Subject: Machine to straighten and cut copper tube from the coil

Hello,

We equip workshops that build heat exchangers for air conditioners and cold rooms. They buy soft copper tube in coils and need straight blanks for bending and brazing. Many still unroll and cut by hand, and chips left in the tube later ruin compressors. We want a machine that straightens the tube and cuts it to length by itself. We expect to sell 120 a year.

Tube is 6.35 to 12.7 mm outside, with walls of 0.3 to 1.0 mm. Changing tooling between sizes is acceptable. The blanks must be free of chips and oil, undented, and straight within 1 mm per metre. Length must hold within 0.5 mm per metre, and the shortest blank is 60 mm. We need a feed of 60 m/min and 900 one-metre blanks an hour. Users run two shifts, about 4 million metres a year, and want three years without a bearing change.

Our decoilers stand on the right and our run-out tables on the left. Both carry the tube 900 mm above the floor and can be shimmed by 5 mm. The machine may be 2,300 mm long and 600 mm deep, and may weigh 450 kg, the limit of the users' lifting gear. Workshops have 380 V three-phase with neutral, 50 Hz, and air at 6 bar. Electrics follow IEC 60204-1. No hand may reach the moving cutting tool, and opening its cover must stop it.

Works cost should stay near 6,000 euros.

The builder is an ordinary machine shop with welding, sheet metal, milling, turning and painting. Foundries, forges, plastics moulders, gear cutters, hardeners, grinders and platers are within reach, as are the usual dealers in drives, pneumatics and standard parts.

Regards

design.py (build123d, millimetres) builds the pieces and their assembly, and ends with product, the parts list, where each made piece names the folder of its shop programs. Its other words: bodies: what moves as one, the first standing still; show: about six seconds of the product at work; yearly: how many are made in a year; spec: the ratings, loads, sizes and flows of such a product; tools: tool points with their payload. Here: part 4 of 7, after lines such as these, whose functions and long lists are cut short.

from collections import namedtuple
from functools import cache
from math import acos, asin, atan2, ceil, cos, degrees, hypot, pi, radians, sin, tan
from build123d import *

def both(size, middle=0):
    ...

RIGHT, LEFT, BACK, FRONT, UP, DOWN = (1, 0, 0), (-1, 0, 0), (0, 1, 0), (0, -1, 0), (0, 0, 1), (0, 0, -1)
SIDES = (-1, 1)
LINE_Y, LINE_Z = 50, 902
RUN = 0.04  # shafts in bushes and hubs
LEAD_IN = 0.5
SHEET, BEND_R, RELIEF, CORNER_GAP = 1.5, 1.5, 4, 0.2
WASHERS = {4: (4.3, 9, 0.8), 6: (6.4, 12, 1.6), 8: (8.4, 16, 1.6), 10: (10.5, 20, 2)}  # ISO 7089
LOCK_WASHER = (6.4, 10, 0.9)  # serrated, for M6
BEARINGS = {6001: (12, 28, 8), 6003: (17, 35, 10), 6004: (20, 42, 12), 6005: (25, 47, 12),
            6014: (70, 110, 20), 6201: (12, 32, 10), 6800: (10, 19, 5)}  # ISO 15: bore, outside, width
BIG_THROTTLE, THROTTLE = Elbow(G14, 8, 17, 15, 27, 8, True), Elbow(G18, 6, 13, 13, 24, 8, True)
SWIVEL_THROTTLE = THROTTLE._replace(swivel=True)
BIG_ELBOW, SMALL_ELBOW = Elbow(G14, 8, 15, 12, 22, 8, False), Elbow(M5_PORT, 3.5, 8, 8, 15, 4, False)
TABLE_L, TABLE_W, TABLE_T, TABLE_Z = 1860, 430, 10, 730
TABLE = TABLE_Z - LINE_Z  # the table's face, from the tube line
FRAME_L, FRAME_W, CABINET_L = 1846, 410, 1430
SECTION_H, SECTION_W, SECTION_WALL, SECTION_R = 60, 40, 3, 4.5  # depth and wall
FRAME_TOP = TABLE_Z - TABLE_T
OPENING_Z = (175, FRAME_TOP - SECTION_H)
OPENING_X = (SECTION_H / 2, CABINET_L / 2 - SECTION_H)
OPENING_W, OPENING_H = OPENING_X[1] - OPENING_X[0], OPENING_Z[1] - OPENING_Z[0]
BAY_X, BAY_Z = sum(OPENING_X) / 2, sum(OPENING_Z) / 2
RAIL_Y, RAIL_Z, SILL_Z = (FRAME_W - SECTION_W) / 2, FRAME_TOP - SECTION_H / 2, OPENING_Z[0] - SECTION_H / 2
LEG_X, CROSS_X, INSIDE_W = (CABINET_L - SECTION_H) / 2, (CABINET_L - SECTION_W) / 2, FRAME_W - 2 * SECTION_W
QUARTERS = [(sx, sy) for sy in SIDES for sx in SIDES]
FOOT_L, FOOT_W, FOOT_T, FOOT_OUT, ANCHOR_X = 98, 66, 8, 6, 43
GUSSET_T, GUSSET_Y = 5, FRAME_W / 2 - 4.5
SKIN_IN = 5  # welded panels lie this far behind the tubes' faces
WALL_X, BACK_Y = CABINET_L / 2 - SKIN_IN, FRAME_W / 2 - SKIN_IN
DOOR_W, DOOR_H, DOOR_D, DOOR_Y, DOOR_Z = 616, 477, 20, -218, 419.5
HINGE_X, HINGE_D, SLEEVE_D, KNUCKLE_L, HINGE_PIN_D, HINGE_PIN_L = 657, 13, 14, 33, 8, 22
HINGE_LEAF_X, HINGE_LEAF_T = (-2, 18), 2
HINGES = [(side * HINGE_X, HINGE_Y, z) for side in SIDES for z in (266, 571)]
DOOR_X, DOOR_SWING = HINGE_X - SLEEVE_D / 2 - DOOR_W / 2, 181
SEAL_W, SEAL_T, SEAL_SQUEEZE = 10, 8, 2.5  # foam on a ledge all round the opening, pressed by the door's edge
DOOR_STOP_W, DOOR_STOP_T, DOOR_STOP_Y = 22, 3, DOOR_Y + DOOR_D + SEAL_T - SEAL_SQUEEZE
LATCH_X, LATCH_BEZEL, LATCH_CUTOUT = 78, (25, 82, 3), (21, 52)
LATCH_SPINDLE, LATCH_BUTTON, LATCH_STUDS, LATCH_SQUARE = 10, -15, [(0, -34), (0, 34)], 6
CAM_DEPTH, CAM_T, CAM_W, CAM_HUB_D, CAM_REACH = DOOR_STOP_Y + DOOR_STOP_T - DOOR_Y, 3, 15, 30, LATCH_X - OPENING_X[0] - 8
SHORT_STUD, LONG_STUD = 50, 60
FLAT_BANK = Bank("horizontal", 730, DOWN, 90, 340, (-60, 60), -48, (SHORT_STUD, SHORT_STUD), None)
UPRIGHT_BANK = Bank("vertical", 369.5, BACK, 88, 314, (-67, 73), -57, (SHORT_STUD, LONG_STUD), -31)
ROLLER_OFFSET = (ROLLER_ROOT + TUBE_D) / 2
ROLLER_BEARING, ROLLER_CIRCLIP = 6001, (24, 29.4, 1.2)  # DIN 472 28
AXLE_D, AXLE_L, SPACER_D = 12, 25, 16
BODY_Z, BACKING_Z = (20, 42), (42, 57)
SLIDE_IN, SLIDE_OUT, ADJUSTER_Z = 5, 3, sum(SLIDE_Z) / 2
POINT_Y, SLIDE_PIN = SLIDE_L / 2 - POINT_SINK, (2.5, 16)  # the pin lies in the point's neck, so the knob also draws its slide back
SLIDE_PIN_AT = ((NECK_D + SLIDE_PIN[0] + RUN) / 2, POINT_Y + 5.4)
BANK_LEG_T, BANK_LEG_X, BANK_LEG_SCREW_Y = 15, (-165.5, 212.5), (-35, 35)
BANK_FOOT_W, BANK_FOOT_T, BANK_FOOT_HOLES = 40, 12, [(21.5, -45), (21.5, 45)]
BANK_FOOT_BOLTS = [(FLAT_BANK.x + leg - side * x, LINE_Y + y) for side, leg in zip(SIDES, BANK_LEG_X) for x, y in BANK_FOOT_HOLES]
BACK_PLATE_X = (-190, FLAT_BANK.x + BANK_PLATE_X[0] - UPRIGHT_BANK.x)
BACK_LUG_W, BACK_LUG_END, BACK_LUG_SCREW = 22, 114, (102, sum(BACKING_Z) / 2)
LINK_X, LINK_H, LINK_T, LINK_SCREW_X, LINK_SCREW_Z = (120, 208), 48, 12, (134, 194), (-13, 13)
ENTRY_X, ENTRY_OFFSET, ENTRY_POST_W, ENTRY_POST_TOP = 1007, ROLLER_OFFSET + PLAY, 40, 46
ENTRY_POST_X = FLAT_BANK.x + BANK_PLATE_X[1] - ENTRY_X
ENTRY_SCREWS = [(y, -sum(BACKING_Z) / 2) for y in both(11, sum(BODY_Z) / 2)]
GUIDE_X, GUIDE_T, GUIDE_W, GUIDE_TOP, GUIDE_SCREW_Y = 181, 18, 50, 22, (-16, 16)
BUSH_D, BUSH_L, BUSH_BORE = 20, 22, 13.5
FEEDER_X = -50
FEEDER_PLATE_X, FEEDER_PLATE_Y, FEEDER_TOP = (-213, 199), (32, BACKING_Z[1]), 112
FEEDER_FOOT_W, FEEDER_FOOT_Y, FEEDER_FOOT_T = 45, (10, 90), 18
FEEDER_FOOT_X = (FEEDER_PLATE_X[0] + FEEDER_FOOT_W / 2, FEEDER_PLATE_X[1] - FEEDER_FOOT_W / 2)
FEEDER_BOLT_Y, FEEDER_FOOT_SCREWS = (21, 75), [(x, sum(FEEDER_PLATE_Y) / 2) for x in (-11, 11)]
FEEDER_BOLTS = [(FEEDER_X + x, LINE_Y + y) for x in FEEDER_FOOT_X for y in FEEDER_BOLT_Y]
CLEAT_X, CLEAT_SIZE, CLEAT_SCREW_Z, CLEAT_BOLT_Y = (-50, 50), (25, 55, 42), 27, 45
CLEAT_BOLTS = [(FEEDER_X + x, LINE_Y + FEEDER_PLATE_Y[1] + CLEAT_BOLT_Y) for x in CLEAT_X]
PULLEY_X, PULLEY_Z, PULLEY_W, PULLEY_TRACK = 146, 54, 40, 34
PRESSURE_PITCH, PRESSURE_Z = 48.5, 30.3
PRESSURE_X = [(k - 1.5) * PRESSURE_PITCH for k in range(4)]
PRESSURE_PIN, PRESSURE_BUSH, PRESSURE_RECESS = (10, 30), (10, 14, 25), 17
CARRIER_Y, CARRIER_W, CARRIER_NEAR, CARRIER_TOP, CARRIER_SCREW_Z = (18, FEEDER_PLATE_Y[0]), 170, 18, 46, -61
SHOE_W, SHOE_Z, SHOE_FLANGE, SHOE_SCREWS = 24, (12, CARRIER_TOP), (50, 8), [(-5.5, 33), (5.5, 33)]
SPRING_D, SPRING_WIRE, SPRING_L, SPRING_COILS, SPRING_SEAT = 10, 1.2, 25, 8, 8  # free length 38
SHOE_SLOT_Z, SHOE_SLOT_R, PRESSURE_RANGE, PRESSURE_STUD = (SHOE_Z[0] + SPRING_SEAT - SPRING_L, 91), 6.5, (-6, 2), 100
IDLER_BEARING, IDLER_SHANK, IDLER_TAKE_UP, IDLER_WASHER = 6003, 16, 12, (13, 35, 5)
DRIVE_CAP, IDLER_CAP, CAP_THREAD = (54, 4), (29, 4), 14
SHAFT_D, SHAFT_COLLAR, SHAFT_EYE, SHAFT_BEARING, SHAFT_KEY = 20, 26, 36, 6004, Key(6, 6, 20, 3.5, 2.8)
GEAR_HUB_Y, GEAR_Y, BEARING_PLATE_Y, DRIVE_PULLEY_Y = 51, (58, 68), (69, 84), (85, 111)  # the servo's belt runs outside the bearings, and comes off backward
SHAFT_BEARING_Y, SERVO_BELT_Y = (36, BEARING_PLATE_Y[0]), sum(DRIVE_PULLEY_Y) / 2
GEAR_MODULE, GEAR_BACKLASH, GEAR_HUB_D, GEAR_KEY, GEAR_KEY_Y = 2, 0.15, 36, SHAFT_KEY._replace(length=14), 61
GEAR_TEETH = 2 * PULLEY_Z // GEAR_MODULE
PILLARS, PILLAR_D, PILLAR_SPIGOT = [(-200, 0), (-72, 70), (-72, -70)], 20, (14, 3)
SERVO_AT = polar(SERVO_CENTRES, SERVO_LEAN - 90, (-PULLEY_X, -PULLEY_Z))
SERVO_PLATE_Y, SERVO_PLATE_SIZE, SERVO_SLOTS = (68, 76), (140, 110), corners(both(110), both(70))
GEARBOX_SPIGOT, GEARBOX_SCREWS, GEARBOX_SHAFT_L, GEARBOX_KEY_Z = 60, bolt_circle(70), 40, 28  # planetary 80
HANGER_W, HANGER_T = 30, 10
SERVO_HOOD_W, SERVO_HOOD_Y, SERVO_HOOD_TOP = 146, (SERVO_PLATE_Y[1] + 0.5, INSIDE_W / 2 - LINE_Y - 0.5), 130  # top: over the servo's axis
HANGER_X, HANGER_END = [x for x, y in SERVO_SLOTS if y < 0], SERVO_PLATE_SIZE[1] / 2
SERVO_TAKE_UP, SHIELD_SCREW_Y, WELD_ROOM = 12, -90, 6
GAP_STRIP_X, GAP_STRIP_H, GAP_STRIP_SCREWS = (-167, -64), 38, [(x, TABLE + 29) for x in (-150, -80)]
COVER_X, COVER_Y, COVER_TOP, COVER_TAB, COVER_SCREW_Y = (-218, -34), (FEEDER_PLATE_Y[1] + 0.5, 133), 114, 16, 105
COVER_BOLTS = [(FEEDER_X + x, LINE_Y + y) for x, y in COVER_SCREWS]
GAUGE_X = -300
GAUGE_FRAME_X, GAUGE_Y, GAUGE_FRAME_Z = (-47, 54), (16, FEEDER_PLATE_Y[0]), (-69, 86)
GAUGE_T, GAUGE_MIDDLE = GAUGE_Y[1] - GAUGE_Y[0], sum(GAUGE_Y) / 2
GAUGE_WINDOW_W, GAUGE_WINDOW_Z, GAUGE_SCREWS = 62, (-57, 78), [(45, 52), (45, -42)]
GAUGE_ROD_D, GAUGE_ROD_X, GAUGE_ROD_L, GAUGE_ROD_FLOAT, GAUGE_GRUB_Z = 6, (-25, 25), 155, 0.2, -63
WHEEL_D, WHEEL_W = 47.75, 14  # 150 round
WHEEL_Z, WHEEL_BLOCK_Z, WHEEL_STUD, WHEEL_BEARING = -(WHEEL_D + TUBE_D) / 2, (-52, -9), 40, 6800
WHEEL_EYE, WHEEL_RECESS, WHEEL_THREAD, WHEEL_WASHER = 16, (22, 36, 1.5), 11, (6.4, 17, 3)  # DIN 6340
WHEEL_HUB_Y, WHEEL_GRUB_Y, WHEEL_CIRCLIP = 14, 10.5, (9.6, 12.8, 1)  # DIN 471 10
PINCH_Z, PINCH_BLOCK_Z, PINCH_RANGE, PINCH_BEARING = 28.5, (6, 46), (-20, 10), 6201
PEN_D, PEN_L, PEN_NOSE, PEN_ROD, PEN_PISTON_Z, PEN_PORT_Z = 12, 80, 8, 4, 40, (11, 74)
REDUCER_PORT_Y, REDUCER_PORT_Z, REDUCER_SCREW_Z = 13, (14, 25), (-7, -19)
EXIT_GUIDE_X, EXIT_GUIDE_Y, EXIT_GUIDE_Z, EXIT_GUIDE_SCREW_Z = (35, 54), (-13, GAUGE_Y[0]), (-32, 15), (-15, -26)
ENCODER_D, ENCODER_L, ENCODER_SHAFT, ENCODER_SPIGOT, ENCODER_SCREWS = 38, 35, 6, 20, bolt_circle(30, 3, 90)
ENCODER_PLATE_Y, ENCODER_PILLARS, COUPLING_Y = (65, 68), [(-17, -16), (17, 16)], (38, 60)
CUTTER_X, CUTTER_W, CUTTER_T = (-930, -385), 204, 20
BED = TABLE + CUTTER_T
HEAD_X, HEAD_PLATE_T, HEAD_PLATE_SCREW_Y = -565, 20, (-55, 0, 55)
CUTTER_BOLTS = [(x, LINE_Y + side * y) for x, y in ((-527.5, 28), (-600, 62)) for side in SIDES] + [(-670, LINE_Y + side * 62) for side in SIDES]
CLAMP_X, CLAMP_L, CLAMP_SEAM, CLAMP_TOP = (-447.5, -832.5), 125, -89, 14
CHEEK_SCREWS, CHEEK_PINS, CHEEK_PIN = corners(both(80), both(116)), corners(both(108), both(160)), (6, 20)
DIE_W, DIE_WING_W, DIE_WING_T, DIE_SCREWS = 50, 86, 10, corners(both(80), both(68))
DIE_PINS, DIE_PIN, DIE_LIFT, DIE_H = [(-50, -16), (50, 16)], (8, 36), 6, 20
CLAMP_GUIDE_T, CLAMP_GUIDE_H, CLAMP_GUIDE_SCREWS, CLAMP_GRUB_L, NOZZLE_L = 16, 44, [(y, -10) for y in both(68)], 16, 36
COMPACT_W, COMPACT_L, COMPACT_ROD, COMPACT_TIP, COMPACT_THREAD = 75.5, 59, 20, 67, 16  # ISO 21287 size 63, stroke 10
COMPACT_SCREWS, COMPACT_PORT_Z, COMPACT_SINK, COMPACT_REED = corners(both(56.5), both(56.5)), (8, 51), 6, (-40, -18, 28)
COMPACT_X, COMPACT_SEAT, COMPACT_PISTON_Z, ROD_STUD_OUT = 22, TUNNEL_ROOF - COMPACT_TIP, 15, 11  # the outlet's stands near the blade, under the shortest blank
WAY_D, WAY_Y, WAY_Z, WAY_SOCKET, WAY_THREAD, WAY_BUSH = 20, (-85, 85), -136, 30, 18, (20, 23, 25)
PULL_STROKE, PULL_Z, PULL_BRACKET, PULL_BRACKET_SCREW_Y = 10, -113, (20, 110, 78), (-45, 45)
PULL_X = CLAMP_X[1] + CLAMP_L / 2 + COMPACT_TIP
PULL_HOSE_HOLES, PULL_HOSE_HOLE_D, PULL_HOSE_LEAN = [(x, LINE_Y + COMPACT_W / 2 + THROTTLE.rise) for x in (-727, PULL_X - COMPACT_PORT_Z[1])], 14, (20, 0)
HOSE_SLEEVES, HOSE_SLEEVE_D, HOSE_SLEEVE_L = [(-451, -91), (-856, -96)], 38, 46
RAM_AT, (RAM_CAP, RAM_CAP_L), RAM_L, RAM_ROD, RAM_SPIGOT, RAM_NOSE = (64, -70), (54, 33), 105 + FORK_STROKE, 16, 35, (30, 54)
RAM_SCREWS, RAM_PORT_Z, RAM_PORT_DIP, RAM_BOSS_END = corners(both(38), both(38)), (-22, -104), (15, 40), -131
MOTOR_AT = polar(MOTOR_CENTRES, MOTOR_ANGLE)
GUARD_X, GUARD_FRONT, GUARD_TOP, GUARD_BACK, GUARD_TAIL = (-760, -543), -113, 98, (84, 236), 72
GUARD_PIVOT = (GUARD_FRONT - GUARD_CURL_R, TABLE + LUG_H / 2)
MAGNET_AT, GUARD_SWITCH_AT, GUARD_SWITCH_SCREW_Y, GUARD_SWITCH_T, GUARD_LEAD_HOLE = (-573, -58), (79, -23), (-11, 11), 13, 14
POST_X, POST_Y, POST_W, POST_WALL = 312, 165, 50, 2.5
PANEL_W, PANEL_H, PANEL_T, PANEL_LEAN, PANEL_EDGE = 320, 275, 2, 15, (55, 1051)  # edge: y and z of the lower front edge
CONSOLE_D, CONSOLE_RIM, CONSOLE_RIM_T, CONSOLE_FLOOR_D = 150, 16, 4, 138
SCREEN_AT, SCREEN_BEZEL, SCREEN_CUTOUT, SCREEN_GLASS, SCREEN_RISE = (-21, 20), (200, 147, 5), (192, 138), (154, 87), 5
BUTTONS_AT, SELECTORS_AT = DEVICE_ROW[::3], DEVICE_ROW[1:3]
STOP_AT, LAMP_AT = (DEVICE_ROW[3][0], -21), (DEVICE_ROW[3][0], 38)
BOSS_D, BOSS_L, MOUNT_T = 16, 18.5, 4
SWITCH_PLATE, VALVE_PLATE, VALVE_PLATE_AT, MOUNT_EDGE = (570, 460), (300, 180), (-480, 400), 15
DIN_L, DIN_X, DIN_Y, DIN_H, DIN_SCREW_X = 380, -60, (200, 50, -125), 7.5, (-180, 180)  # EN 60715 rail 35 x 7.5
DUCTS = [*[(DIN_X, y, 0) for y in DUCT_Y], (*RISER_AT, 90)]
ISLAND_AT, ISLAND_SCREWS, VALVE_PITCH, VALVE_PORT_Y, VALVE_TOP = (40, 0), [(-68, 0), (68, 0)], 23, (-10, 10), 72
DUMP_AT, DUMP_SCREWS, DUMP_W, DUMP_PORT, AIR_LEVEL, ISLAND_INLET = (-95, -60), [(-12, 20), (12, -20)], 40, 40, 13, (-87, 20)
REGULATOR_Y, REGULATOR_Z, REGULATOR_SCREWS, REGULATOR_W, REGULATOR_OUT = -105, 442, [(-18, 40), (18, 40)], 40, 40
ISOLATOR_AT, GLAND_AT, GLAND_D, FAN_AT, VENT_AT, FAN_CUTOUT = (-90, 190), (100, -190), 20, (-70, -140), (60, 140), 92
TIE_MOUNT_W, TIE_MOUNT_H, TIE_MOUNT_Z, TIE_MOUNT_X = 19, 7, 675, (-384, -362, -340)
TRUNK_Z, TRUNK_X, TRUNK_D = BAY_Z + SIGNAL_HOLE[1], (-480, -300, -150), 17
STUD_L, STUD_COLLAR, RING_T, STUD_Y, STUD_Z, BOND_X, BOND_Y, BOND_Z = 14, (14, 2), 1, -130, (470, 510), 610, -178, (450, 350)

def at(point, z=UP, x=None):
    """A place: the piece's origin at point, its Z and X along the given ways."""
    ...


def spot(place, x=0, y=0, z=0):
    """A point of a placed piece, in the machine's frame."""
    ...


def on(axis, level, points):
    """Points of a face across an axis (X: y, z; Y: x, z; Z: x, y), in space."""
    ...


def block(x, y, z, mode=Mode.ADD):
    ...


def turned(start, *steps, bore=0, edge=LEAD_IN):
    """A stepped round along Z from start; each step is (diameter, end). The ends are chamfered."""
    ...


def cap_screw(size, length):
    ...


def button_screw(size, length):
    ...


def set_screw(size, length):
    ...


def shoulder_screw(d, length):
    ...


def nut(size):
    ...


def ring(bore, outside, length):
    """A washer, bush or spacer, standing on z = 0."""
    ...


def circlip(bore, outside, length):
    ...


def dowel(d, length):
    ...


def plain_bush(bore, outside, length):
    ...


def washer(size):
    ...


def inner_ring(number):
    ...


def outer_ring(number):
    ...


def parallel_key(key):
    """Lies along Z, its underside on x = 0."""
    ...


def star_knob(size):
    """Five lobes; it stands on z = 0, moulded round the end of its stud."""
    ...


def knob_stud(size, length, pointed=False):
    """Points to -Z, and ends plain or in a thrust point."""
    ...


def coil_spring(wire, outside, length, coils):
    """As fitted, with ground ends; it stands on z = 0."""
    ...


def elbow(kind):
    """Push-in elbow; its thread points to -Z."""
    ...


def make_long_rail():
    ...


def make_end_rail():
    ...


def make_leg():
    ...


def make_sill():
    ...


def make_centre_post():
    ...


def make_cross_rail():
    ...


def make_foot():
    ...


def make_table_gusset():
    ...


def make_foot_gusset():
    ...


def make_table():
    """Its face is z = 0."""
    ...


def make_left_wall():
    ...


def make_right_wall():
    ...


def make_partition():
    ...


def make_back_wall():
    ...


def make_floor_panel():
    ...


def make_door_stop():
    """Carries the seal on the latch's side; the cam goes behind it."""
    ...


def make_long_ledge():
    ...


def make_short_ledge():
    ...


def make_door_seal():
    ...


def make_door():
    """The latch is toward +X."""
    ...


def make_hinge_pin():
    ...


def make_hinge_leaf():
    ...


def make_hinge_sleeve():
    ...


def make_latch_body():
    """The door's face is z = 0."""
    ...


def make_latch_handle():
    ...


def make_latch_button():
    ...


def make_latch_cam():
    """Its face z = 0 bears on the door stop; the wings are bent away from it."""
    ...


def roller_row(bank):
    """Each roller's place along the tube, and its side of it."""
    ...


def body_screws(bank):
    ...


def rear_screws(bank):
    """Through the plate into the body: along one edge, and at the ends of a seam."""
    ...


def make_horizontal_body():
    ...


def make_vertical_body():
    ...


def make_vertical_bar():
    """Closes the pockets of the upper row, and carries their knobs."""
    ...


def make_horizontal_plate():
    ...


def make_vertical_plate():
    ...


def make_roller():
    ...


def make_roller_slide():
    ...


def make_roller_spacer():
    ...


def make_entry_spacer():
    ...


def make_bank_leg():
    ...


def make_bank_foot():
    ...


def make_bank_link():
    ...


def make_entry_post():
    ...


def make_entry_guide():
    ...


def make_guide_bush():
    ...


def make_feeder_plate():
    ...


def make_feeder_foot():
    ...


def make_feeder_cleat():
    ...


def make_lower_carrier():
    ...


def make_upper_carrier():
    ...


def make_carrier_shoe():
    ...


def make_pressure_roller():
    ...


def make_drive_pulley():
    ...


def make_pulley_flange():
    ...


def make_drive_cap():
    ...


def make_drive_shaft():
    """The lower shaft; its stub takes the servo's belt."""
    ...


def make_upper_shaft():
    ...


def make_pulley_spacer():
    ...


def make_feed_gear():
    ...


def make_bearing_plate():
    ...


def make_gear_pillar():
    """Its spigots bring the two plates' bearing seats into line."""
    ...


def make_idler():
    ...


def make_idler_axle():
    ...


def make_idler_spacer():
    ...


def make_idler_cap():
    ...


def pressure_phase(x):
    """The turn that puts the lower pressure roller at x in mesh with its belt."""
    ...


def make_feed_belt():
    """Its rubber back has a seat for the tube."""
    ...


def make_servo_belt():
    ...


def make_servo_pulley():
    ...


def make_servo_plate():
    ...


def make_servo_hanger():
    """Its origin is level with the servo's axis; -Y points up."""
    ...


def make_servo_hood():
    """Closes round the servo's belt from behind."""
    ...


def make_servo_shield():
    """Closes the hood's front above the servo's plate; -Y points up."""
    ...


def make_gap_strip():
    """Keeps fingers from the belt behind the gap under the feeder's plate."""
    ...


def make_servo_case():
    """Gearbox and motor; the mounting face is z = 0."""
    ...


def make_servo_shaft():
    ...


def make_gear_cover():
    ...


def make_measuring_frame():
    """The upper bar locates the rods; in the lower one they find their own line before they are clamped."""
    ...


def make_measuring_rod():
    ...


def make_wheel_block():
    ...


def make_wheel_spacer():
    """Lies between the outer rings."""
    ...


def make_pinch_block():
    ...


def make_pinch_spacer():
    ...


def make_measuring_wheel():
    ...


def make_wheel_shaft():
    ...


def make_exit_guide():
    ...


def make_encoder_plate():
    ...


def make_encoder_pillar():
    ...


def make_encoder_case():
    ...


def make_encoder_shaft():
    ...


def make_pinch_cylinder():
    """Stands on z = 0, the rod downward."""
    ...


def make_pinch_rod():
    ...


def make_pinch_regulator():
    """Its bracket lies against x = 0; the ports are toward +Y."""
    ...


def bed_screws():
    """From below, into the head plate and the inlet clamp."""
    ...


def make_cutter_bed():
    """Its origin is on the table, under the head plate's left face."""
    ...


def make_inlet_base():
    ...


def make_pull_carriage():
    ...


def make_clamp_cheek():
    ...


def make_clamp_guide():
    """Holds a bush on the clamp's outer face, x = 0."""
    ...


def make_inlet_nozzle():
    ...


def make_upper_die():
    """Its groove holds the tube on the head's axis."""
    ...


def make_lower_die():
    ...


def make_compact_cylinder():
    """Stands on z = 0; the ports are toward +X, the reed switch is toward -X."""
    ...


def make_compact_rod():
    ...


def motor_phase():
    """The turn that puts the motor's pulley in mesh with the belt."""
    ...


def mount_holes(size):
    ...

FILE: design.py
@cache
def make_tie_mount():
    """The bundle lies along X."""
    with BuildPart() as part:
        block(both(TIE_MOUNT_W), both(TIE_MOUNT_W), (0, 2))
        block(both(12), both(6), (2, TIE_MOUNT_H))
        block(both(7), both(6), (2, 5), Mode.SUBTRACT)
    return part.part


@cache
def make_earth_stud():
    with BuildPart() as part:
        turned(0, STUD_COLLAR, (6, STUD_L), edge=0)
        chamfer(part.edges().group_by(Axis.Z)[-1], 0.6)
    return part.part


# ---------------------------------------------------------------- Places

LATCHES = [at((side * LATCH_X, DOOR_Y, DOOR_Z), FRONT) for side in SIDES]
Station = namedtuple("Station", "name place edge stud")  # a roller with its slide; +Y points to its knob
FLAT, UPRIGHT = (at((bank.x, LINE_Y, LINE_Z), bank.depth) for bank in (FLAT_BANK, UPRIGHT_BANK))
BANKS = (FLAT_BANK, FLAT), (UPRIGHT_BANK, UPRIGHT)
STATIONS = [Station(f"{bank.name} %s {k + 1}", place * Pos(x, side * ROLLER_OFFSET) * Rot(Z=90 - 90 * side),
                    abs(bank.edges[side > 0]) - ROLLER_OFFSET, bank.studs[side > 0])
            for bank, place in BANKS for k, (x, side) in enumerate(roller_row(bank))]
SHORT_KNOBS, LONG_KNOBS = ([s.place * at((0, POINT_Y + stud, ADJUSTER_Z), BACK) for s in STATIONS if s.stud == stud] for stud in (SHORT_STUD, LONG_STUD))
ENTRY = at((ENTRY_X, LINE_Y, LINE_Z))
ENTRY_ROLLERS = [ENTRY * at((0, 0, side * ENTRY_OFFSET), BACK) for side in SIDES]
ROLLERS = [station.place for station in STATIONS] + ENTRY_ROLLERS
ROLLER_SEAT = both(BEARINGS[ROLLER_BEARING][2])
FEEDER = at((FEEDER_X, LINE_Y, LINE_Z))
SHAFTS = [FEEDER * at((-PULLEY_X, 0, side * PULLEY_Z), BACK) * Rot(Z=(side + 1) * 90 / GEAR_TEETH) for side in SIDES]  # lower, upper
IDLERS = [FEEDER * at((PULLEY_X, 0, side * PULLEY_Z), BACK) for side in SIDES]
CAP_FACES = [place * at((0, 0, -PULLEY_W / 2 - DRIVE_CAP[1]), DOWN) for place in SHAFTS + IDLERS]
IDLER_SEATS = (-PULLEY_W / 2, PULLEY_W / 2 - BEARINGS[IDLER_BEARING][2])
PRESSURE_ROLLERS = [FEEDER * at((x, 0, side * PRESSURE_Z), BACK) * Rot(Z=-side * pressure_phase(x)) for side in SIDES for x in PRESSURE_X]
SERVO = FEEDER * at((SERVO_AT[0], SERVO_PLATE_Y[0], SERVO_AT[1]), BACK)
SERVO_PLATE_T, PLATE_MIDDLE = SERVO_PLATE_Y[1] - SERVO_PLATE_Y[0], sum(FEEDER_PLATE_Y) / 2
PRESSURE_KNOB = FEEDER * Pos(0, PLATE_MIDDLE, SHOE_Z[1] + PRESSURE_STUD)
GAUGE = at((GAUGE_X, LINE_Y, LINE_Z))
WHEEL, PINCH = (GAUGE * at((0, 0, z), BACK) for z in (WHEEL_Z, PINCH_Z))
WHEEL_KNOB = GAUGE * at((0, GAUGE_MIDDLE, WHEEL_BLOCK_Z[0] - WHEEL_STUD), DOWN)
WHEEL_SEATS = (GAUGE_Y[0], GAUGE_Y[1] - BEARINGS[WHEEL_BEARING][2])
PINCH_SEAT = both(BEARINGS[PINCH_BEARING][2])
PEN = GAUGE * Pos(0, GAUGE_MIDDLE, GAUGE_FRAME_Z[1])
PEN_ELBOWS = [PEN * at((PEN_D / 2, 0, z), RIGHT, BACK) for z in PEN_PORT_Z]
REDUCER = FEEDER * Pos(FEEDER_PLATE_X[0], PLATE_MIDDLE, FEEDER_TOP)
EXIT_BUSH_X = sum(EXIT_GUIDE_X) / 2
CUTTER = at((HEAD_X, LINE_Y, LINE_Z))
HEAD = at((HEAD_X, LINE_Y, LINE_Z), LEFT, UP)
CLAMPS = [at((x, LINE_Y, LINE_Z), UP, way) for x, way in zip(CLAMP_X, (RIGHT, LEFT))]  # inlet, outlet
CLAMP_GUIDES = [place * Pos(X=CLAMP_L / 2) for place in CLAMPS]
COMPACTS = [place * Pos(-side * COMPACT_X, 0, COMPACT_SEAT) for side, place in zip(SIDES, CLAMPS)] + [at((PULL_X, LINE_Y, LINE_Z + PULL_Z), LEFT, BACK)]
INLET_PORTS, OUTLET_PORTS, PULL_PORTS = ([place * at((COMPACT_W / 2, 0, z), RIGHT, BACK) for z in COMPACT_PORT_Z] for place in COMPACTS)
COMPACT_ELBOWS = INLET_PORTS + [place * Rot(Z=lean) for place, lean in zip(PULL_PORTS, PULL_HOSE_LEAN)]
WAY_MOUTHS = [CLAMPS[1] * at((side * CLAMP_L / 2, y, WAY_Z), (-side, 0, 0)) for side in SIDES for y in WAY_Y]
END_BAR = at((CUTTER_X[0], LINE_Y, LINE_Z))
RAM, MOTOR = HEAD * Pos(*RAM_AT, -HEAD_PLATE_T), HEAD * Pos(*MOTOR_AT)
ROTOR = MOTOR * Rot(Z=motor_phase())
RAM_ELBOWS = [RAM * at((0, -RAM_CAP / 2, z), FRONT, (-sin(radians(dip)), 0, -cos(radians(dip)))) for z, dip in zip(RAM_PORT_Z, RAM_PORT_DIP)]
MAGNET = at((MAGNET_AT[0], LINE_Y + MAGNET_AT[1], LINE_Z + GUARD_TOP))
GUARD_AXIS = (sum(GUARD_X) / 2, LINE_Y + GUARD_PIVOT[0], LINE_Z + GUARD_PIVOT[1])
PANEL = at((POST_X, *PANEL_EDGE), (0, -cos(radians(PANEL_LEAN)), sin(radians(PANEL_LEAN)))) * Pos(Y=PANEL_H / 2)
SCREEN = PANEL * Pos(*SCREEN_AT)
BUTTONS, SELECTORS, (STOP, LAMP) = ([PANEL * Pos(*point) for point in points] for points in (BUTTONS_AT, SELECTORS_AT, (STOP_AT, LAMP_AT)))
OPERATORS = [*BUTTONS, *SELECTORS, STOP, LAMP]
MOUNT_Y = BACK_Y - SHEET - BOSS_L - MOUNT_T
SWITCHGEAR, VALVES = at((BAY_X, MOUNT_Y, BAY_Z), FRONT), at((VALVE_PLATE_AT[0], MOUNT_Y, VALVE_PLATE_AT[1]), FRONT)
PLATE_BOSSES = [place * Pos(*point) for place, size in ((SWITCHGEAR, SWITCH_PLATE), (VALVES, VALVE_PLATE)) for point in mount_holes(size)]
DIN_RAILS = [SWITCHGEAR * Pos(DIN_X, y) for y in DIN_Y]
DUCT_PLACES = [Pos(x, y) * Rot(Z=angle) for x, y, angle in DUCTS]
ISLAND, DUMP = VALVES * Pos(*ISLAND_AT), VALVES * Pos(*DUMP_AT)
REGULATOR = at((-WALL_X, REGULATOR_Y, REGULATOR_Z), LEFT, FRONT)
REGULATOR_ELBOW = REGULATOR * at((REGULATOR_W / 2, 0, REGULATOR_OUT), RIGHT, DOWN)
LEFT_WALL, RIGHT_WALL = at((-WALL_X, 0, BAY_Z), RIGHT), at((WALL_X, 0, BAY_Z), RIGHT)
ISOLATOR = RIGHT_WALL * Pos(*ISOLATOR_AT)

TIE_MOUNTS = {  # what each is stuck on, and where
    "outlet hoses": ("End rail-1", at((SECTION_W - FRAME_L / 2, HOSE_SLEEVES[1][1], TIE_MOUNT_Z), RIGHT, DOWN)),
    **{name: ("Long rail-2", at((x, INSIDE_W / 2, TIE_MOUNT_Z), FRONT, DOWN)) for name, x in zip(("motor", "pinch hoses", "encoder"), TIE_MOUNT_X)},
    **{f"wall {n}": ("Back wall-1", at((x, BACK_Y - SHEET, TRUNK_Z), FRONT)) for n, x in enumerate(TRUNK_X, 1)},
    "rail": ("Long rail-2", at((105, INSIDE_W / 2, RAIL_Z), FRONT)),
    "roof": ("Table-1", at((243, 57, FRAME_TOP), DOWN)),
    "cord": ("Right wall-1", at((WALL_X - SHEET, 60, 380), LEFT, UP)),
    "fan": ("Right wall-1", at((WALL_X - SHEET, 135, 440), LEFT, UP)),
    **{name: ("Gear cover-1", FEEDER * at((COVER_X[0], 118, z), LEFT, DOWN)) for name, z in (("upper cover", 55), ("lower cover", -55))},
    "cheek": ("Clamp cheek-1", CLAMPS[0] * Pos(30, 88, CLAMP_TOP)),
    "pull": ("Pull bracket-1", at((PULL_X + PULL_BRACKET[0] / 2, LINE_Y - PULL_BRACKET[1] / 2, 800), FRONT, DOWN)),
    "console": ("Console box-1", PANEL * at((0, -30, SHEET - CONSOLE_D), UP, BACK)),
}
EARTH_STUDS = [  # supply cord, power terminals, and both ends of each door's lead
    *[("Right wall-1", at((WALL_X - SHEET, STUD_Y, z), LEFT)) for z in STUD_Z],
    *[stud for n, side in enumerate(SIDES, 1) for stud in (
        (f"Leg-{n}", at((side * OPENING_X[1], BOND_Y, BOND_Z[0]), (-side, 0, 0), DOWN)),
        (f"Door-{n}", at((side * BOND_X, DOOR_Y + SHEET, BOND_Z[1]), BACK, DOWN)))]]

if __name__ == "__main__":
    assembly = Compound(children=[
        *[at((sx * LEG_X, sy * RAIL_Y, FOOT_T)) * make_leg() for sx, sy in QUARTERS],  # Leg
        *[at((sx * LEG_X, sy * RAIL_Y, 0), UP, (sx, 0, 0)) * make_foot() for sx, sy in QUARTERS],  # Foot
        *[at((0, side * RAIL_Y, RAIL_Z), UP, (-side, 0, 0)) * make_long_rail() for side in SIDES],  # Long rail
        *[at((side * (FRAME_L - SECTION_W) / 2, 0, RAIL_Z), UP, (0, side, 0)) * make_end_rail() for side in SIDES],  # End rail
        *[at((-OPENING_X[1], side * RAIL_Y, SILL_Z), RIGHT, UP) * make_sill() for side in SIDES],  # Sill
        *[at((0, side * RAIL_Y, OPENING_Z[0])) * make_centre_post() for side in SIDES],  # Centre post
        *[at((x, -INSIDE_W / 2, z), BACK, UP) * make_cross_rail() for z in (SILL_Z, RAIL_Z) for x in (-CROSS_X, 0, CROSS_X)],  # Cross rail
        *[at((sx * CABINET_L / 2, sy * GUSSET_Y, OPENING_Z[1]), UP, (sx, 0, 0)) * make_table_gusset() for sx, sy in QUARTERS],  # Table gusset
        *[at((sx * OPENING_X[1], sy * GUSSET_Y, OPENING_Z[0] - SECTION_H), UP, (-sx, 0, 0)) * make_foot_gusset() for sx, sy in QUARTERS],  # Foot gusset
        at((0, 0, TABLE_Z)) * make_table(),  # Table-1
        at((-WALL_X, 0, BAY_Z), RIGHT) * make_left_wall(),  # Left wall-1
        at((WALL_X - SHEET, 0, BAY_Z), RIGHT) * make_right_wall(),  # Right wall-1
        at((-SHEET / 2, 0, BAY_Z), RIGHT) * make_partition(),  # Partition-1
        *[at((side * BAY_X, BACK_Y, BAY_Z), FRONT) * make_back_wall() for side in SIDES],  # Back wall
        *[at((side * CROSS_X / 2, 0, OPENING_Z[0] - SKIN_IN), DOWN) * make_floor_panel() for side in SIDES],  # Floor panel
        *[at((side * (OPENING_X[0] + DOOR_STOP_W / 2), DOOR_STOP_Y, BAY_Z), BACK) * make_door_stop() for side in SIDES],  # Door stop
        *[at((side * (BAY_X + DOOR_STOP_W / 2), DOOR_STOP_Y, z), BACK) * make_long_ledge() for side in SIDES for z in both(OPENING_H - SEAL_W, BAY_Z)],  # Long ledge
        *[at((side * (OPENING_X[1] - SEAL_W / 2), DOOR_STOP_Y, BAY_Z), BACK) * make_short_ledge() for side in SIDES],  # Short ledge
        *[at((side * BAY_X, DOOR_STOP_Y, BAY_Z), FRONT) * make_door_seal() for side in SIDES],  # Door seal
        *[at((side * DOOR_X, DOOR_Y, DOOR_Z), BACK, (-side, 0, 0)) * make_door() for side in SIDES],  # Door
        *[at((x, y + (HINGE_D + HINGE_LEAF_T) / 2, z - KNUCKLE_L / 2), BACK, (x / HINGE_X, 0, 0)) * make_hinge_leaf() for x, y, z in HINGES],  # Hinge leaf
        *[at(point) * make_hinge_pin() for point in HINGES],  # Hinge pin
        *[at(point) * make_hinge_sleeve() for point in HINGES],  # Hinge sleeve
        *[place * make_latch_body() for place in LATCHES],  # Latch body
        *[place * Pos(0, LATCH_SPINDLE) * make_latch_handle() for place in LATCHES],  # Latch handle
        *[place * Pos(0, LATCH_BUTTON, LATCH_BEZEL[2]) * make_latch_button() for place in LATCHES],  # Latch button
        *[place * at((0, LATCH_SPINDLE, -CAM_DEPTH), DOWN, (-side, 0, 0)) * make_latch_cam() for side, place in zip(SIDES, LATCHES)],  # Latch cam
        *[place * at((0, LATCH_SPINDLE, -CAM_DEPTH - CAM_T), DOWN) * washer(4) for place in LATCHES],  # Cam washer
        *[place * at((0, LATCH_SPINDLE, -CAM_DEPTH - CAM_T - WASHERS[4][2]), DOWN) * cap_screw(4, 8) for place in LATCHES],  # Cam screw
        *[place * at(point, DOWN) * nut(4) for place in LATCHES for point in on("Z", -SHEET, LATCH_STUDS)],  # Latch nut
        FLAT * make_horizontal_body(),  # Horizontal body-1
        FLAT * make_horizontal_plate(),  # Horizontal plate-1
        UPRIGHT * make_vertical_body(),  # Vertical body-1
        UPRIGHT * make_vertical_bar(),  # Vertical bar-1
        UPRIGHT * make_vertical_plate(),  # Vertical plate-1
        *[place * at(point, DOWN) * cap_screw(8, 25) for bank, place in BANKS for point in on("Z", BODY_Z[0] + 9, body_screws(bank))],  # Body screw
        *[place * at(point) * cap_screw(8, 20) for bank, place in BANKS for point in on("Z", BACKING_Z[1] - 9, rear_screws(bank))],  # Rear screw
        *[place * make_roller() for place in ROLLERS],  # Roller
        *[place * Pos(Z=ROLLER_SEAT[0]) * inner_ring(ROLLER_BEARING) for place in ROLLERS],  # Roller bearing inner
        *[place * Pos(Z=ROLLER_SEAT[0]) * outer_ring(ROLLER_BEARING) for place in ROLLERS],  # Roller bearing outer
        *[place * Pos(Z=ROLLER_SEAT[1]) * circlip(*ROLLER_CIRCLIP) for place in ROLLERS],  # Roller circlip
        *[place * at((0, 0, ROLLER_SEAT[0]), DOWN) * shoulder_screw(AXLE_D, AXLE_L) for place in ROLLERS],  # Roller axle
        *[s.place * Pos(Z=ROLLER_SEAT[1]) * make_roller_spacer() for s in STATIONS],  # Roller spacer
        *[place * Pos(Z=ROLLER_SEAT[1]) * make_entry_spacer() for place in ENTRY_ROLLERS],  # Entry spacer
        *[s.place * make_roller_slide() for s in STATIONS],  # Roller slide
        *[s.place * Pos(*SLIDE_PIN_AT, ADJUSTER_Z - SLIDE_PIN[1] / 2) * dowel(*SLIDE_PIN) for s in STATIONS],  # Slide pin
        *[place * star_knob(8) for place in SHORT_KNOBS],  # Short knob
        *[place * knob_stud(8, SHORT_STUD, True) for place in SHORT_KNOBS],  # Short stud
        *[place * star_knob(8) for place in LONG_KNOBS],  # Long knob
        *[place * knob_stud(8, LONG_STUD, True) for place in LONG_KNOBS],  # Long stud
        *[s.place * at((0, s.edge, ADJUSTER_Z), BACK) * nut(8) for s in STATIONS],  # Lock nut
        *[at((FLAT_BANK.x + x, LINE_Y, TABLE_Z + BANK_FOOT_T)) * make_bank_leg() for x in BANK_LEG_X],  # Bank leg
        *[at((FLAT_BANK.x + x, LINE_Y, TABLE_Z), UP, (-side, 0, 0)) * make_bank_foot() for side, x in zip(SIDES, BANK_LEG_X)],  # Bank foot
        *[FLAT * at((x, y, BACKING_Z[0] + 7), DOWN) * cap_screw(6, 20) for x in BANK_LEG_X for y in BANK_LEG_SCREW_Y],  # Bank leg screw
        *[at(point) * washer(8) for point in on("Z", TABLE_Z + BANK_FOOT_T, BANK_FOOT_BOLTS)],  # Bank foot washer
        *[at(point) * cap_screw(8, 25) for point in on("Z", TABLE_Z + BANK_FOOT_T + WASHERS[8][2], BANK_FOOT_BOLTS[:2])],  # Bank foot screw
        *[at(point) * cap_screw(8, 22) for point in on("Z", TABLE_Z + BANK_FOOT_T + WASHERS[8][2], BANK_FOOT_BOLTS[2:])],  # End foot screw
        UPRIGHT * at((BACK_PLATE_X[1] - BACK_LUG_W, *BACK_LUG_SCREW), LEFT) * cap_screw(8, 35),  # Plate lug screw-1
        at((LINK_X[0], LINE_Y + BACKING_Z[1], LINE_Z), BACK) * make_bank_link(),  # Bank link-1
        *[at((x, LINE_Y + BACKING_Z[1] + LINK_T, LINE_Z + z), BACK) * cap_screw(8, 25) for x in LINK_SCREW_X for z in LINK_SCREW_Z],  # Link screw
        ENTRY * make_entry_post(),  # Entry post-1
        *[ENTRY * at(point, RIGHT) * cap_screw(6, 50) for point in on("X", ENTRY_POST_X + ENTRY_POST_W, ENTRY_SCREWS)],  # Entry post screw
        at(spot(FLAT, GUIDE_X)) * make_entry_guide(),  # Entry guide-1
        *[FLAT * at((GUIDE_X, y, BACKING_Z[1])) * cap_screw(6, 25) for y in GUIDE_SCREW_Y],  # Entry guide screw
        at(spot(FLAT, GUIDE_X), RIGHT) * make_guide_bush(),  # Guide bush-1
        at(spot(FLAT, GUIDE_X, 0, -(BUSH_D - RUN) / 2 - 16)) * set_screw(6, 16),  # Entry bush screw-1
        FEEDER * make_feeder_plate(),  # Feeder plate-1
        *[FEEDER * Pos(x, 0, TABLE) * make_feeder_foot() for x in FEEDER_FOOT_X],  # Feeder foot
        *[FEEDER * at((foot + x, y, TABLE + 9), DOWN) * cap_screw(8, 20) for foot in FEEDER_FOOT_X for x, y in FEEDER_FOOT_SCREWS],  # Feeder foot screw
        *[at(point) * washer(10) for point in on("Z", TABLE_Z + FEEDER_FOOT_T, FEEDER_BOLTS)],  # Feeder washer
        *[at(point) * cap_screw(10, 30) for point in on("Z", TABLE_Z + FEEDER_FOOT_T + WASHERS[10][2], FEEDER_BOLTS)],  # Feeder bolt
        *[FEEDER * Pos(x, FEEDER_PLATE_Y[1], TABLE) * make_feeder_cleat() for x in CLEAT_X],  # Feeder cleat
        *[FEEDER * at((x, FEEDER_PLATE_Y[0] + 9, TABLE + CLEAT_SCREW_Z), FRONT) * cap_screw(8, 30) for x in CLEAT_X],  # Cleat screw
        *[at(point) * cap_screw(8, 50) for point in on("Z", TABLE_Z + CLEAT_SIZE[2], CLEAT_BOLTS)],  # Cleat bolt
        FEEDER * make_lower_carrier(),  # Lower carrier-1
        *[FEEDER * at((x, CARRIER_Y[0] + 10, CARRIER_SCREW_Z), FRONT) * cap_screw(10, 25) for x in CLEAT_X],  # Carrier screw
        FEEDER * make_upper_carrier(),  # Upper carrier-1
        FEEDER * make_carrier_shoe(),  # Carrier shoe-1
        *[FEEDER * at(point, BACK) * cap_screw(6, 45) for point in on("Y", FEEDER_PLATE_Y[1] + SHOE_FLANGE[1], SHOE_SCREWS)],  # Shoe screw
        FEEDER * Pos(0, PLATE_MIDDLE, SHOE_SLOT_Z[0]) * coil_spring(SPRING_WIRE, SPRING_D, SPRING_L, SPRING_COILS),  # Carrier spring-1
        PRESSURE_KNOB * star_knob(10),  # Pressure knob-1
        PRESSURE_KNOB * knob_stud(10, PRESSURE_STUD),  # Pressure stud-1
        FEEDER * Pos(0, PLATE_MIDDLE, FEEDER_TOP) * nut(10),  # Pressure lock nut-1
        *[place * make_pressure_roller() for place in PRESSURE_ROLLERS],  # Pressure roller
        *[place * at((0, 0, CARRIER_Y[0] - 2), DOWN) * plain_bush(*PRESSURE_BUSH) for place in PRESSURE_ROLLERS],  # Pressure bush
        *[place * at((0, 0, CARRIER_Y[0] - PRESSURE_PIN[1]), DOWN) * shoulder_screw(*PRESSURE_PIN) for place in PRESSURE_ROLLERS],  # Pressure pin
        SHAFTS[0] * make_drive_shaft(),  # Drive shaft-1
        SHAFTS[1] * make_upper_shaft(),  # Upper shaft-1
        *[place * make_drive_pulley() for place in SHAFTS],  # Drive pulley
        *[place * at((0, 0, side * PULLEY_TRACK / 2), (0, 0, side)) * make_pulley_flange() for place in SHAFTS for side in SIDES],  # Pulley flange
        *[place * at((0, 0, -PULLEY_W / 2), DOWN) * make_drive_cap() for place in SHAFTS],  # Drive cap
        *[place * ring(*LOCK_WASHER) for place in CAP_FACES],  # Lock washer
        *[place * Pos(Z=LOCK_WASHER[2]) * cap_screw(6, 16) for place in CAP_FACES],  # Cap screw
        *[place * Pos(Z=PULLEY_W / 2) * make_pulley_spacer() for place in SHAFTS],  # Pulley spacer
        *[place * Pos(Z=y) * inner_ring(SHAFT_BEARING) for y in SHAFT_BEARING_Y for place in SHAFTS],  # Shaft bearing inner
        *[place * Pos(Z=y) * outer_ring(SHAFT_BEARING) for y in SHAFT_BEARING_Y for place in SHAFTS],  # Shaft bearing outer
        *[place * Pos(X=SHAFT_D / 2 - SHAFT_KEY.depth) * parallel_key(SHAFT_KEY) for place in SHAFTS],  # Shaft key
        SHAFTS[0] * Pos(SHAFT_D / 2 - SHAFT_KEY.depth, 0, SERVO_BELT_Y) * parallel_key(SHAFT_KEY),  # Shaft key-3
        SERVO * Pos(SHAFT_D / 2 - SHAFT_KEY.depth, 0, GEARBOX_KEY_Z) * parallel_key(SHAFT_KEY),  # Shaft key-4
        *[place * Pos(SHAFT_D / 2 - GEAR_KEY.depth, 0, GEAR_KEY_Y) * parallel_key(GEAR_KEY) for place in SHAFTS],  # Gear key
        *[place * make_feed_gear() for place in SHAFTS],  # Feed gear
        FEEDER * make_bearing_plate(),  # Bearing plate-1
        *[FEEDER * at(point, BACK) * make_gear_pillar() for point in on("Y", FEEDER_PLATE_Y[1], PILLARS)],  # Gear pillar
        *[FEEDER * at(point, BACK) * cap_screw(8, 40) for point in on("Y", BEARING_PLATE_Y[1], PILLARS)],  # Pillar screw
        *[place * make_idler() for place in IDLERS],  # Idler
        *[place * make_idler_axle() for place in IDLERS],  # Idler axle
        *[place * Pos(Z=z) * inner_ring(IDLER_BEARING) for place in IDLERS for z in IDLER_SEATS],  # Idler bearing inner
        *[place * Pos(Z=z) * outer_ring(IDLER_BEARING) for place in IDLERS for z in IDLER_SEATS],  # Idler bearing outer
        *[place * Pos(Z=-IDLER_SEATS[1]) * make_idler_spacer() for place in IDLERS],  # Idler spacer
        *[place * at((0, 0, -PULLEY_W / 2), DOWN) * make_idler_cap() for place in IDLERS],  # Idler cap
        *[place * Pos(Z=FEEDER_PLATE_Y[1]) * ring(*IDLER_WASHER) for place in IDLERS],  # Idler washer
        *[place * Pos(Z=FEEDER_PLATE_Y[1] + IDLER_WASHER[2]) * nut(12) for place in IDLERS],  # Idler nut
        *[place * at((FEEDER_PLATE_X[1] - PULLEY_X, 0, PLATE_MIDDLE), RIGHT) * cap_screw(8, 60) for place in IDLERS],  # Draw screw
        *[FEEDER * at((0, 0, 0), way) * make_feed_belt() for way in (BACK, FRONT)],  # Feed belt
        SHAFTS[0] * Pos(Z=DRIVE_PULLEY_Y[0]) * make_servo_pulley(),  # Servo pulley-1
        SERVO * Pos(Z=DRIVE_PULLEY_Y[0] - SERVO_PLATE_Y[0]) * make_servo_pulley(),  # Servo pulley-2
        *[place * at((0, SHAFT_D / 2 + 12, SERVO_BELT_Y - y), BACK) * set_screw(6, 12) for place, y in ((SHAFTS[0], 0), (SERVO, SERVO_PLATE_Y[0]))],  # Pulley set screw
        SHAFTS[0] * Pos(Z=SERVO_BELT_Y) * make_servo_belt(),  # Servo belt-1
        SERVO * make_servo_case(),  # Servo case-1
        SERVO * make_servo_shaft(),  # Servo shaft-1
        SERVO * make_servo_plate(),  # Servo plate-1
        *[SERVO * at(point) * cap_screw(6, 18) for point in on("Z", SERVO_PLATE_T, GEARBOX_SCREWS)],  # Gearbox screw
        *[SERVO * Pos(x, 0, SERVO_PLATE_T) * make_servo_hanger() for x in HANGER_X],  # Servo hanger
        *[SERVO * at(point, DOWN) * washer(8) for point in on("Z", 0, SERVO_SLOTS)],  # Servo plate washer
        *[SERVO * at(point, DOWN) * cap_screw(8, 20) for point in on("Z", -WASHERS[8][2], SERVO_SLOTS)],  # Servo plate screw
        FEEDER * at((SERVO_AT[0], SERVO_HOOD_Y[1], SERVO_AT[1] + SERVO_HOOD_TOP), FRONT) * make_servo_hood(),  # Servo hood-1
        *[SERVO * at((x, HANGER_END + SHEET, SERVO_PLATE_T + HANGER_T / 2), BACK) * button_screw(4, 8) for x in HANGER_X],  # Hood screw
        SERVO * Pos(Z=SERVO_PLATE_T - SHEET) * make_servo_shield(),  # Servo shield-1
        *[SERVO * at((x, SHIELD_SCREW_Y, SERVO_PLATE_T - SHEET), DOWN) * button_screw(5, 10) for x in HANGER_X],  # Shield screw
        FEEDER * make_gap_strip(),  # Gap strip-1
        *[FEEDER * at(point, BACK) * button_screw(5, 10) for point in on("Y", FEEDER_PLATE_Y[1] + SHEET, GAP_STRIP_SCREWS)],  # Gap strip screw
        FEEDER * make_gear_cover(),  # Gear cover-1
        *[at(point) * button_screw(5, 10) for point in on("Z", TABLE_Z + SHEET, COVER_BOLTS)],  # Cover screw
        GAUGE * make_measuring_frame(),  # Measuring frame-1
        *[GAUGE * at(point, FRONT) * cap_screw(8, 30) for point in on("Y", GAUGE_Y[0], GAUGE_SCREWS)],  # Measuring frame screw
        *[GAUGE * at((x, GAUGE_MIDDLE, GAUGE_FRAME_Z[1]), DOWN) * make_measuring_rod() for x in GAUGE_ROD_X],  # Measuring rod
        *[GAUGE * at((x, GAUGE_Y[1], GAUGE_GRUB_Z), BACK) * set_screw(4, 5) for x in GAUGE_ROD_X],  # Rod set screw
        GAUGE * make_wheel_block(),  # Wheel block-1
        WHEEL_KNOB * star_knob(8),  # Wheel knob-1
        WHEEL_KNOB * knob_stud(8, WHEEL_STUD),  # Wheel stud-1
        GAUGE * at((0, GAUGE_MIDDLE, GAUGE_FRAME_Z[0]), DOWN) * nut(8),  # Wheel lock nut-1
        WHEEL * make_measuring_wheel(),  # Measuring wheel-1
        WHEEL * make_wheel_shaft(),  # Wheel shaft-1
        WHEEL * at((0, 0, -WHEEL_W / 2), DOWN) * ring(*WHEEL_WASHER),  # Wheel washer-1
        WHEEL * at((0, 0, -WHEEL_W / 2 - WHEEL_WASHER[2]), DOWN) * cap_screw(6, 12),  # Wheel screw-1
        WHEEL * at((0, BEARINGS[WHEEL_BEARING][0] / 2 + 6, WHEEL_GRUB_Y), BACK) * set_screw(4, 6),  # Wheel set screw-1
        *[WHEEL * Pos(Z=y) * inner_ring(WHEEL_BEARING) for y in WHEEL_SEATS],  # Wheel bearing inner
        *[WHEEL * Pos(Z=y) * outer_ring(WHEEL_BEARING) for y in WHEEL_SEATS],  # Wheel bearing outer
        WHEEL * at((0, 0, WHEEL_SEATS[1]), DOWN) * make_wheel_spacer(),  # Wheel spacer-1
        WHEEL * Pos(Z=GAUGE_Y[1]) * circlip(*WHEEL_CIRCLIP),  # Wheel circlip-1
        WHEEL * Pos(Z=COUPLING_Y[0]) * ring(ENCODER_SHAFT, 16, COUPLING_Y[1] - COUPLING_Y[0]),  # Encoder coupling-1
        WHEEL * Pos(Z=ENCODER_PLATE_Y[0]) * make_encoder_plate(),  # Encoder plate-1
        *[WHEEL * at(point) * make_encoder_pillar() for point in on("Z", GAUGE_Y[1], ENCODER_PILLARS)],  # Encoder pillar
        *[WHEEL * at(point) * cap_screw(4, 45) for point in on("Z", ENCODER_PLATE_Y[1], ENCODER_PILLARS)],  # Encoder pillar screw
        WHEEL * Pos(Z=ENCODER_PLATE_Y[1]) * make_encoder_case(),  # Encoder case-1
        WHEEL * Pos(Z=ENCODER_PLATE_Y[1]) * make_encoder_shaft(),  # Encoder shaft-1
        *[WHEEL * at(point, DOWN) * cap_screw(3, 8) for point in on("Z", ENCODER_PLATE_Y[0], ENCODER_SCREWS)],  # Encoder screw
        GAUGE * make_pinch_block(),  # Pinch block-1
        PINCH * Pos(Z=PINCH_SEAT[0]) * inner_ring(PINCH_BEARING),  # Pinch wheel inner-1
        PINCH * Pos(Z=PINCH_SEAT[0]) * outer_ring(PINCH_BEARING),  # Pinch wheel outer-1
        PINCH * Pos(Z=PINCH_SEAT[1]) * make_pinch_spacer(),  # Pinch spacer-1
        PINCH * at((0, 0, PINCH_SEAT[0]), DOWN) * shoulder_screw(AXLE_D, 20),  # Pinch axle-1
        PEN * make_pinch_cylinder(),  # Pinch cylinder-1
        PEN * make_pinch_rod(),  # Pinch rod-1
        GAUGE * Pos(0, GAUGE_MIDDLE, PINCH_BLOCK_Z[1]) * nut(4),  # Pinch rod nut-1
        *[place * elbow(SMALL_ELBOW) for place in PEN_ELBOWS],  # Pinch elbow
        REDUCER * make_pinch_regulator(),  # Pinch regulator-1
        *[REDUCER * at((-SHEET, 0, z), LEFT) * cap_screw(4, 8) for z in REDUCER_SCREW_Z],  # Pinch regulator screw
        GAUGE * make_exit_guide(),  # Exit guide-1
        *[GAUGE * at((EXIT_BUSH_X, GAUGE_Y[1] - 5, z), BACK) * cap_screw(4, 20) for z in EXIT_GUIDE_SCREW_Z],  # Exit guide screw
        GAUGE * at((EXIT_BUSH_X, 0, 0), RIGHT) * make_guide_bush(),  # Guide bush-2
        GAUGE * Pos(EXIT_BUSH_X, 0, (BUSH_D - RUN) / 2 + 6) * set_screw(5, 6),  # Exit bush screw-1
        CUTTER * Pos(Z=TABLE) * make_cutter_bed(),  # Cutter bed-1
        *[CUTTER * at(point, DOWN) * cap_screw(10, 25) for point in on("Z", TABLE + 11, bed_screws())],  # Bed screw
        *[at(point) * cap_screw(10, 30) for point in on("Z", TABLE_Z + CUTTER_T, CUTTER_BOLTS)],  # Cutter bolt
        CLAMPS[0] * make_inlet_base(),  # Inlet base-1
        CLAMPS[1] * make_pull_carriage(),  # Pull carriage-1
        *[place * Rot(Z=angle) * make_clamp_cheek() for place in CLAMPS for angle in (0, 180)],  # Clamp cheek
        *[place * at(point, DOWN) * cap_screw(10, 60) for place in CLAMPS for point in on("Z", BED + 18, CHEEK_SCREWS)],  # Cheek screw
        *[place * at(point) * dowel(*CHEEK_PIN) for place in CLAMPS for point in on("Z", CLAMP_SEAM - CHEEK_PIN[1] / 2, CHEEK_PINS)],  # Cheek pin
        *[place * make_upper_die() for place in CLAMPS],  # Upper die
        *[at(spot(place)) * make_lower_die() for place in CLAMPS],  # Lower die
        *[place * at(point) * cap_screw(6, 16) for place in CLAMPS for point in on("Z", CLAMP_TOP - 6, DIE_SCREWS)],  # Die screw
        *[place * at(point, DOWN) * dowel(*DIE_PIN) for place in CLAMPS for point in on("Z", CLAMP_TOP - 1, DIE_PINS)],  # Die pin
        *[place * make_clamp_guide() for place in CLAMP_GUIDES],  # Clamp guide
        *[place * at(point, RIGHT) * cap_screw(6, 20) for place in CLAMP_GUIDES for point in on("X", CLAMP_GUIDE_T - 7, CLAMP_GUIDE_SCREWS)],  # Clamp guide screw

        at(spot(CLAMP_GUIDES[0], LEAD_IN + NOZZLE_L / 2), RIGHT) * make_inlet_nozzle(),  # Inlet nozzle-1
        at(spot(CLAMP_GUIDES[1], LEAD_IN + BUSH_L / 2), RIGHT) * make_guide_bush(),  # Guide bush-3
        *[place * Pos(CLAMP_GUIDE_T / 2, 0, (BUSH_D - RUN) / 2 + CLAMP_GRUB_L) * set_screw(4, CLAMP_GRUB_L) for place in CLAMP_GUIDES],  # Clamp bush screw
        *[place * make_compact_cylinder() for place in COMPACTS],  # Compact cylinder
        *[place * make_compact_rod() for place in COMPACTS],  # Compact rod
        *[place * Pos(Z=COMPACT_TIP + ROD_STUD_OUT) * set_screw(10, 25) for place in COMPACTS],  # Rod stud
        *[place * at(point) * cap_screw(6, 60) for place in COMPACTS for point in on("Z", COMPACT_L - COMPACT_SINK, COMPACT_SCREWS)],  # Compact screw
        *[place * elbow(THROTTLE) for place in COMPACT_ELBOWS],  # Speed controller
        *[place * elbow(SWIVEL_THROTTLE) for place in OUTLET_PORTS],  # Swivel controller
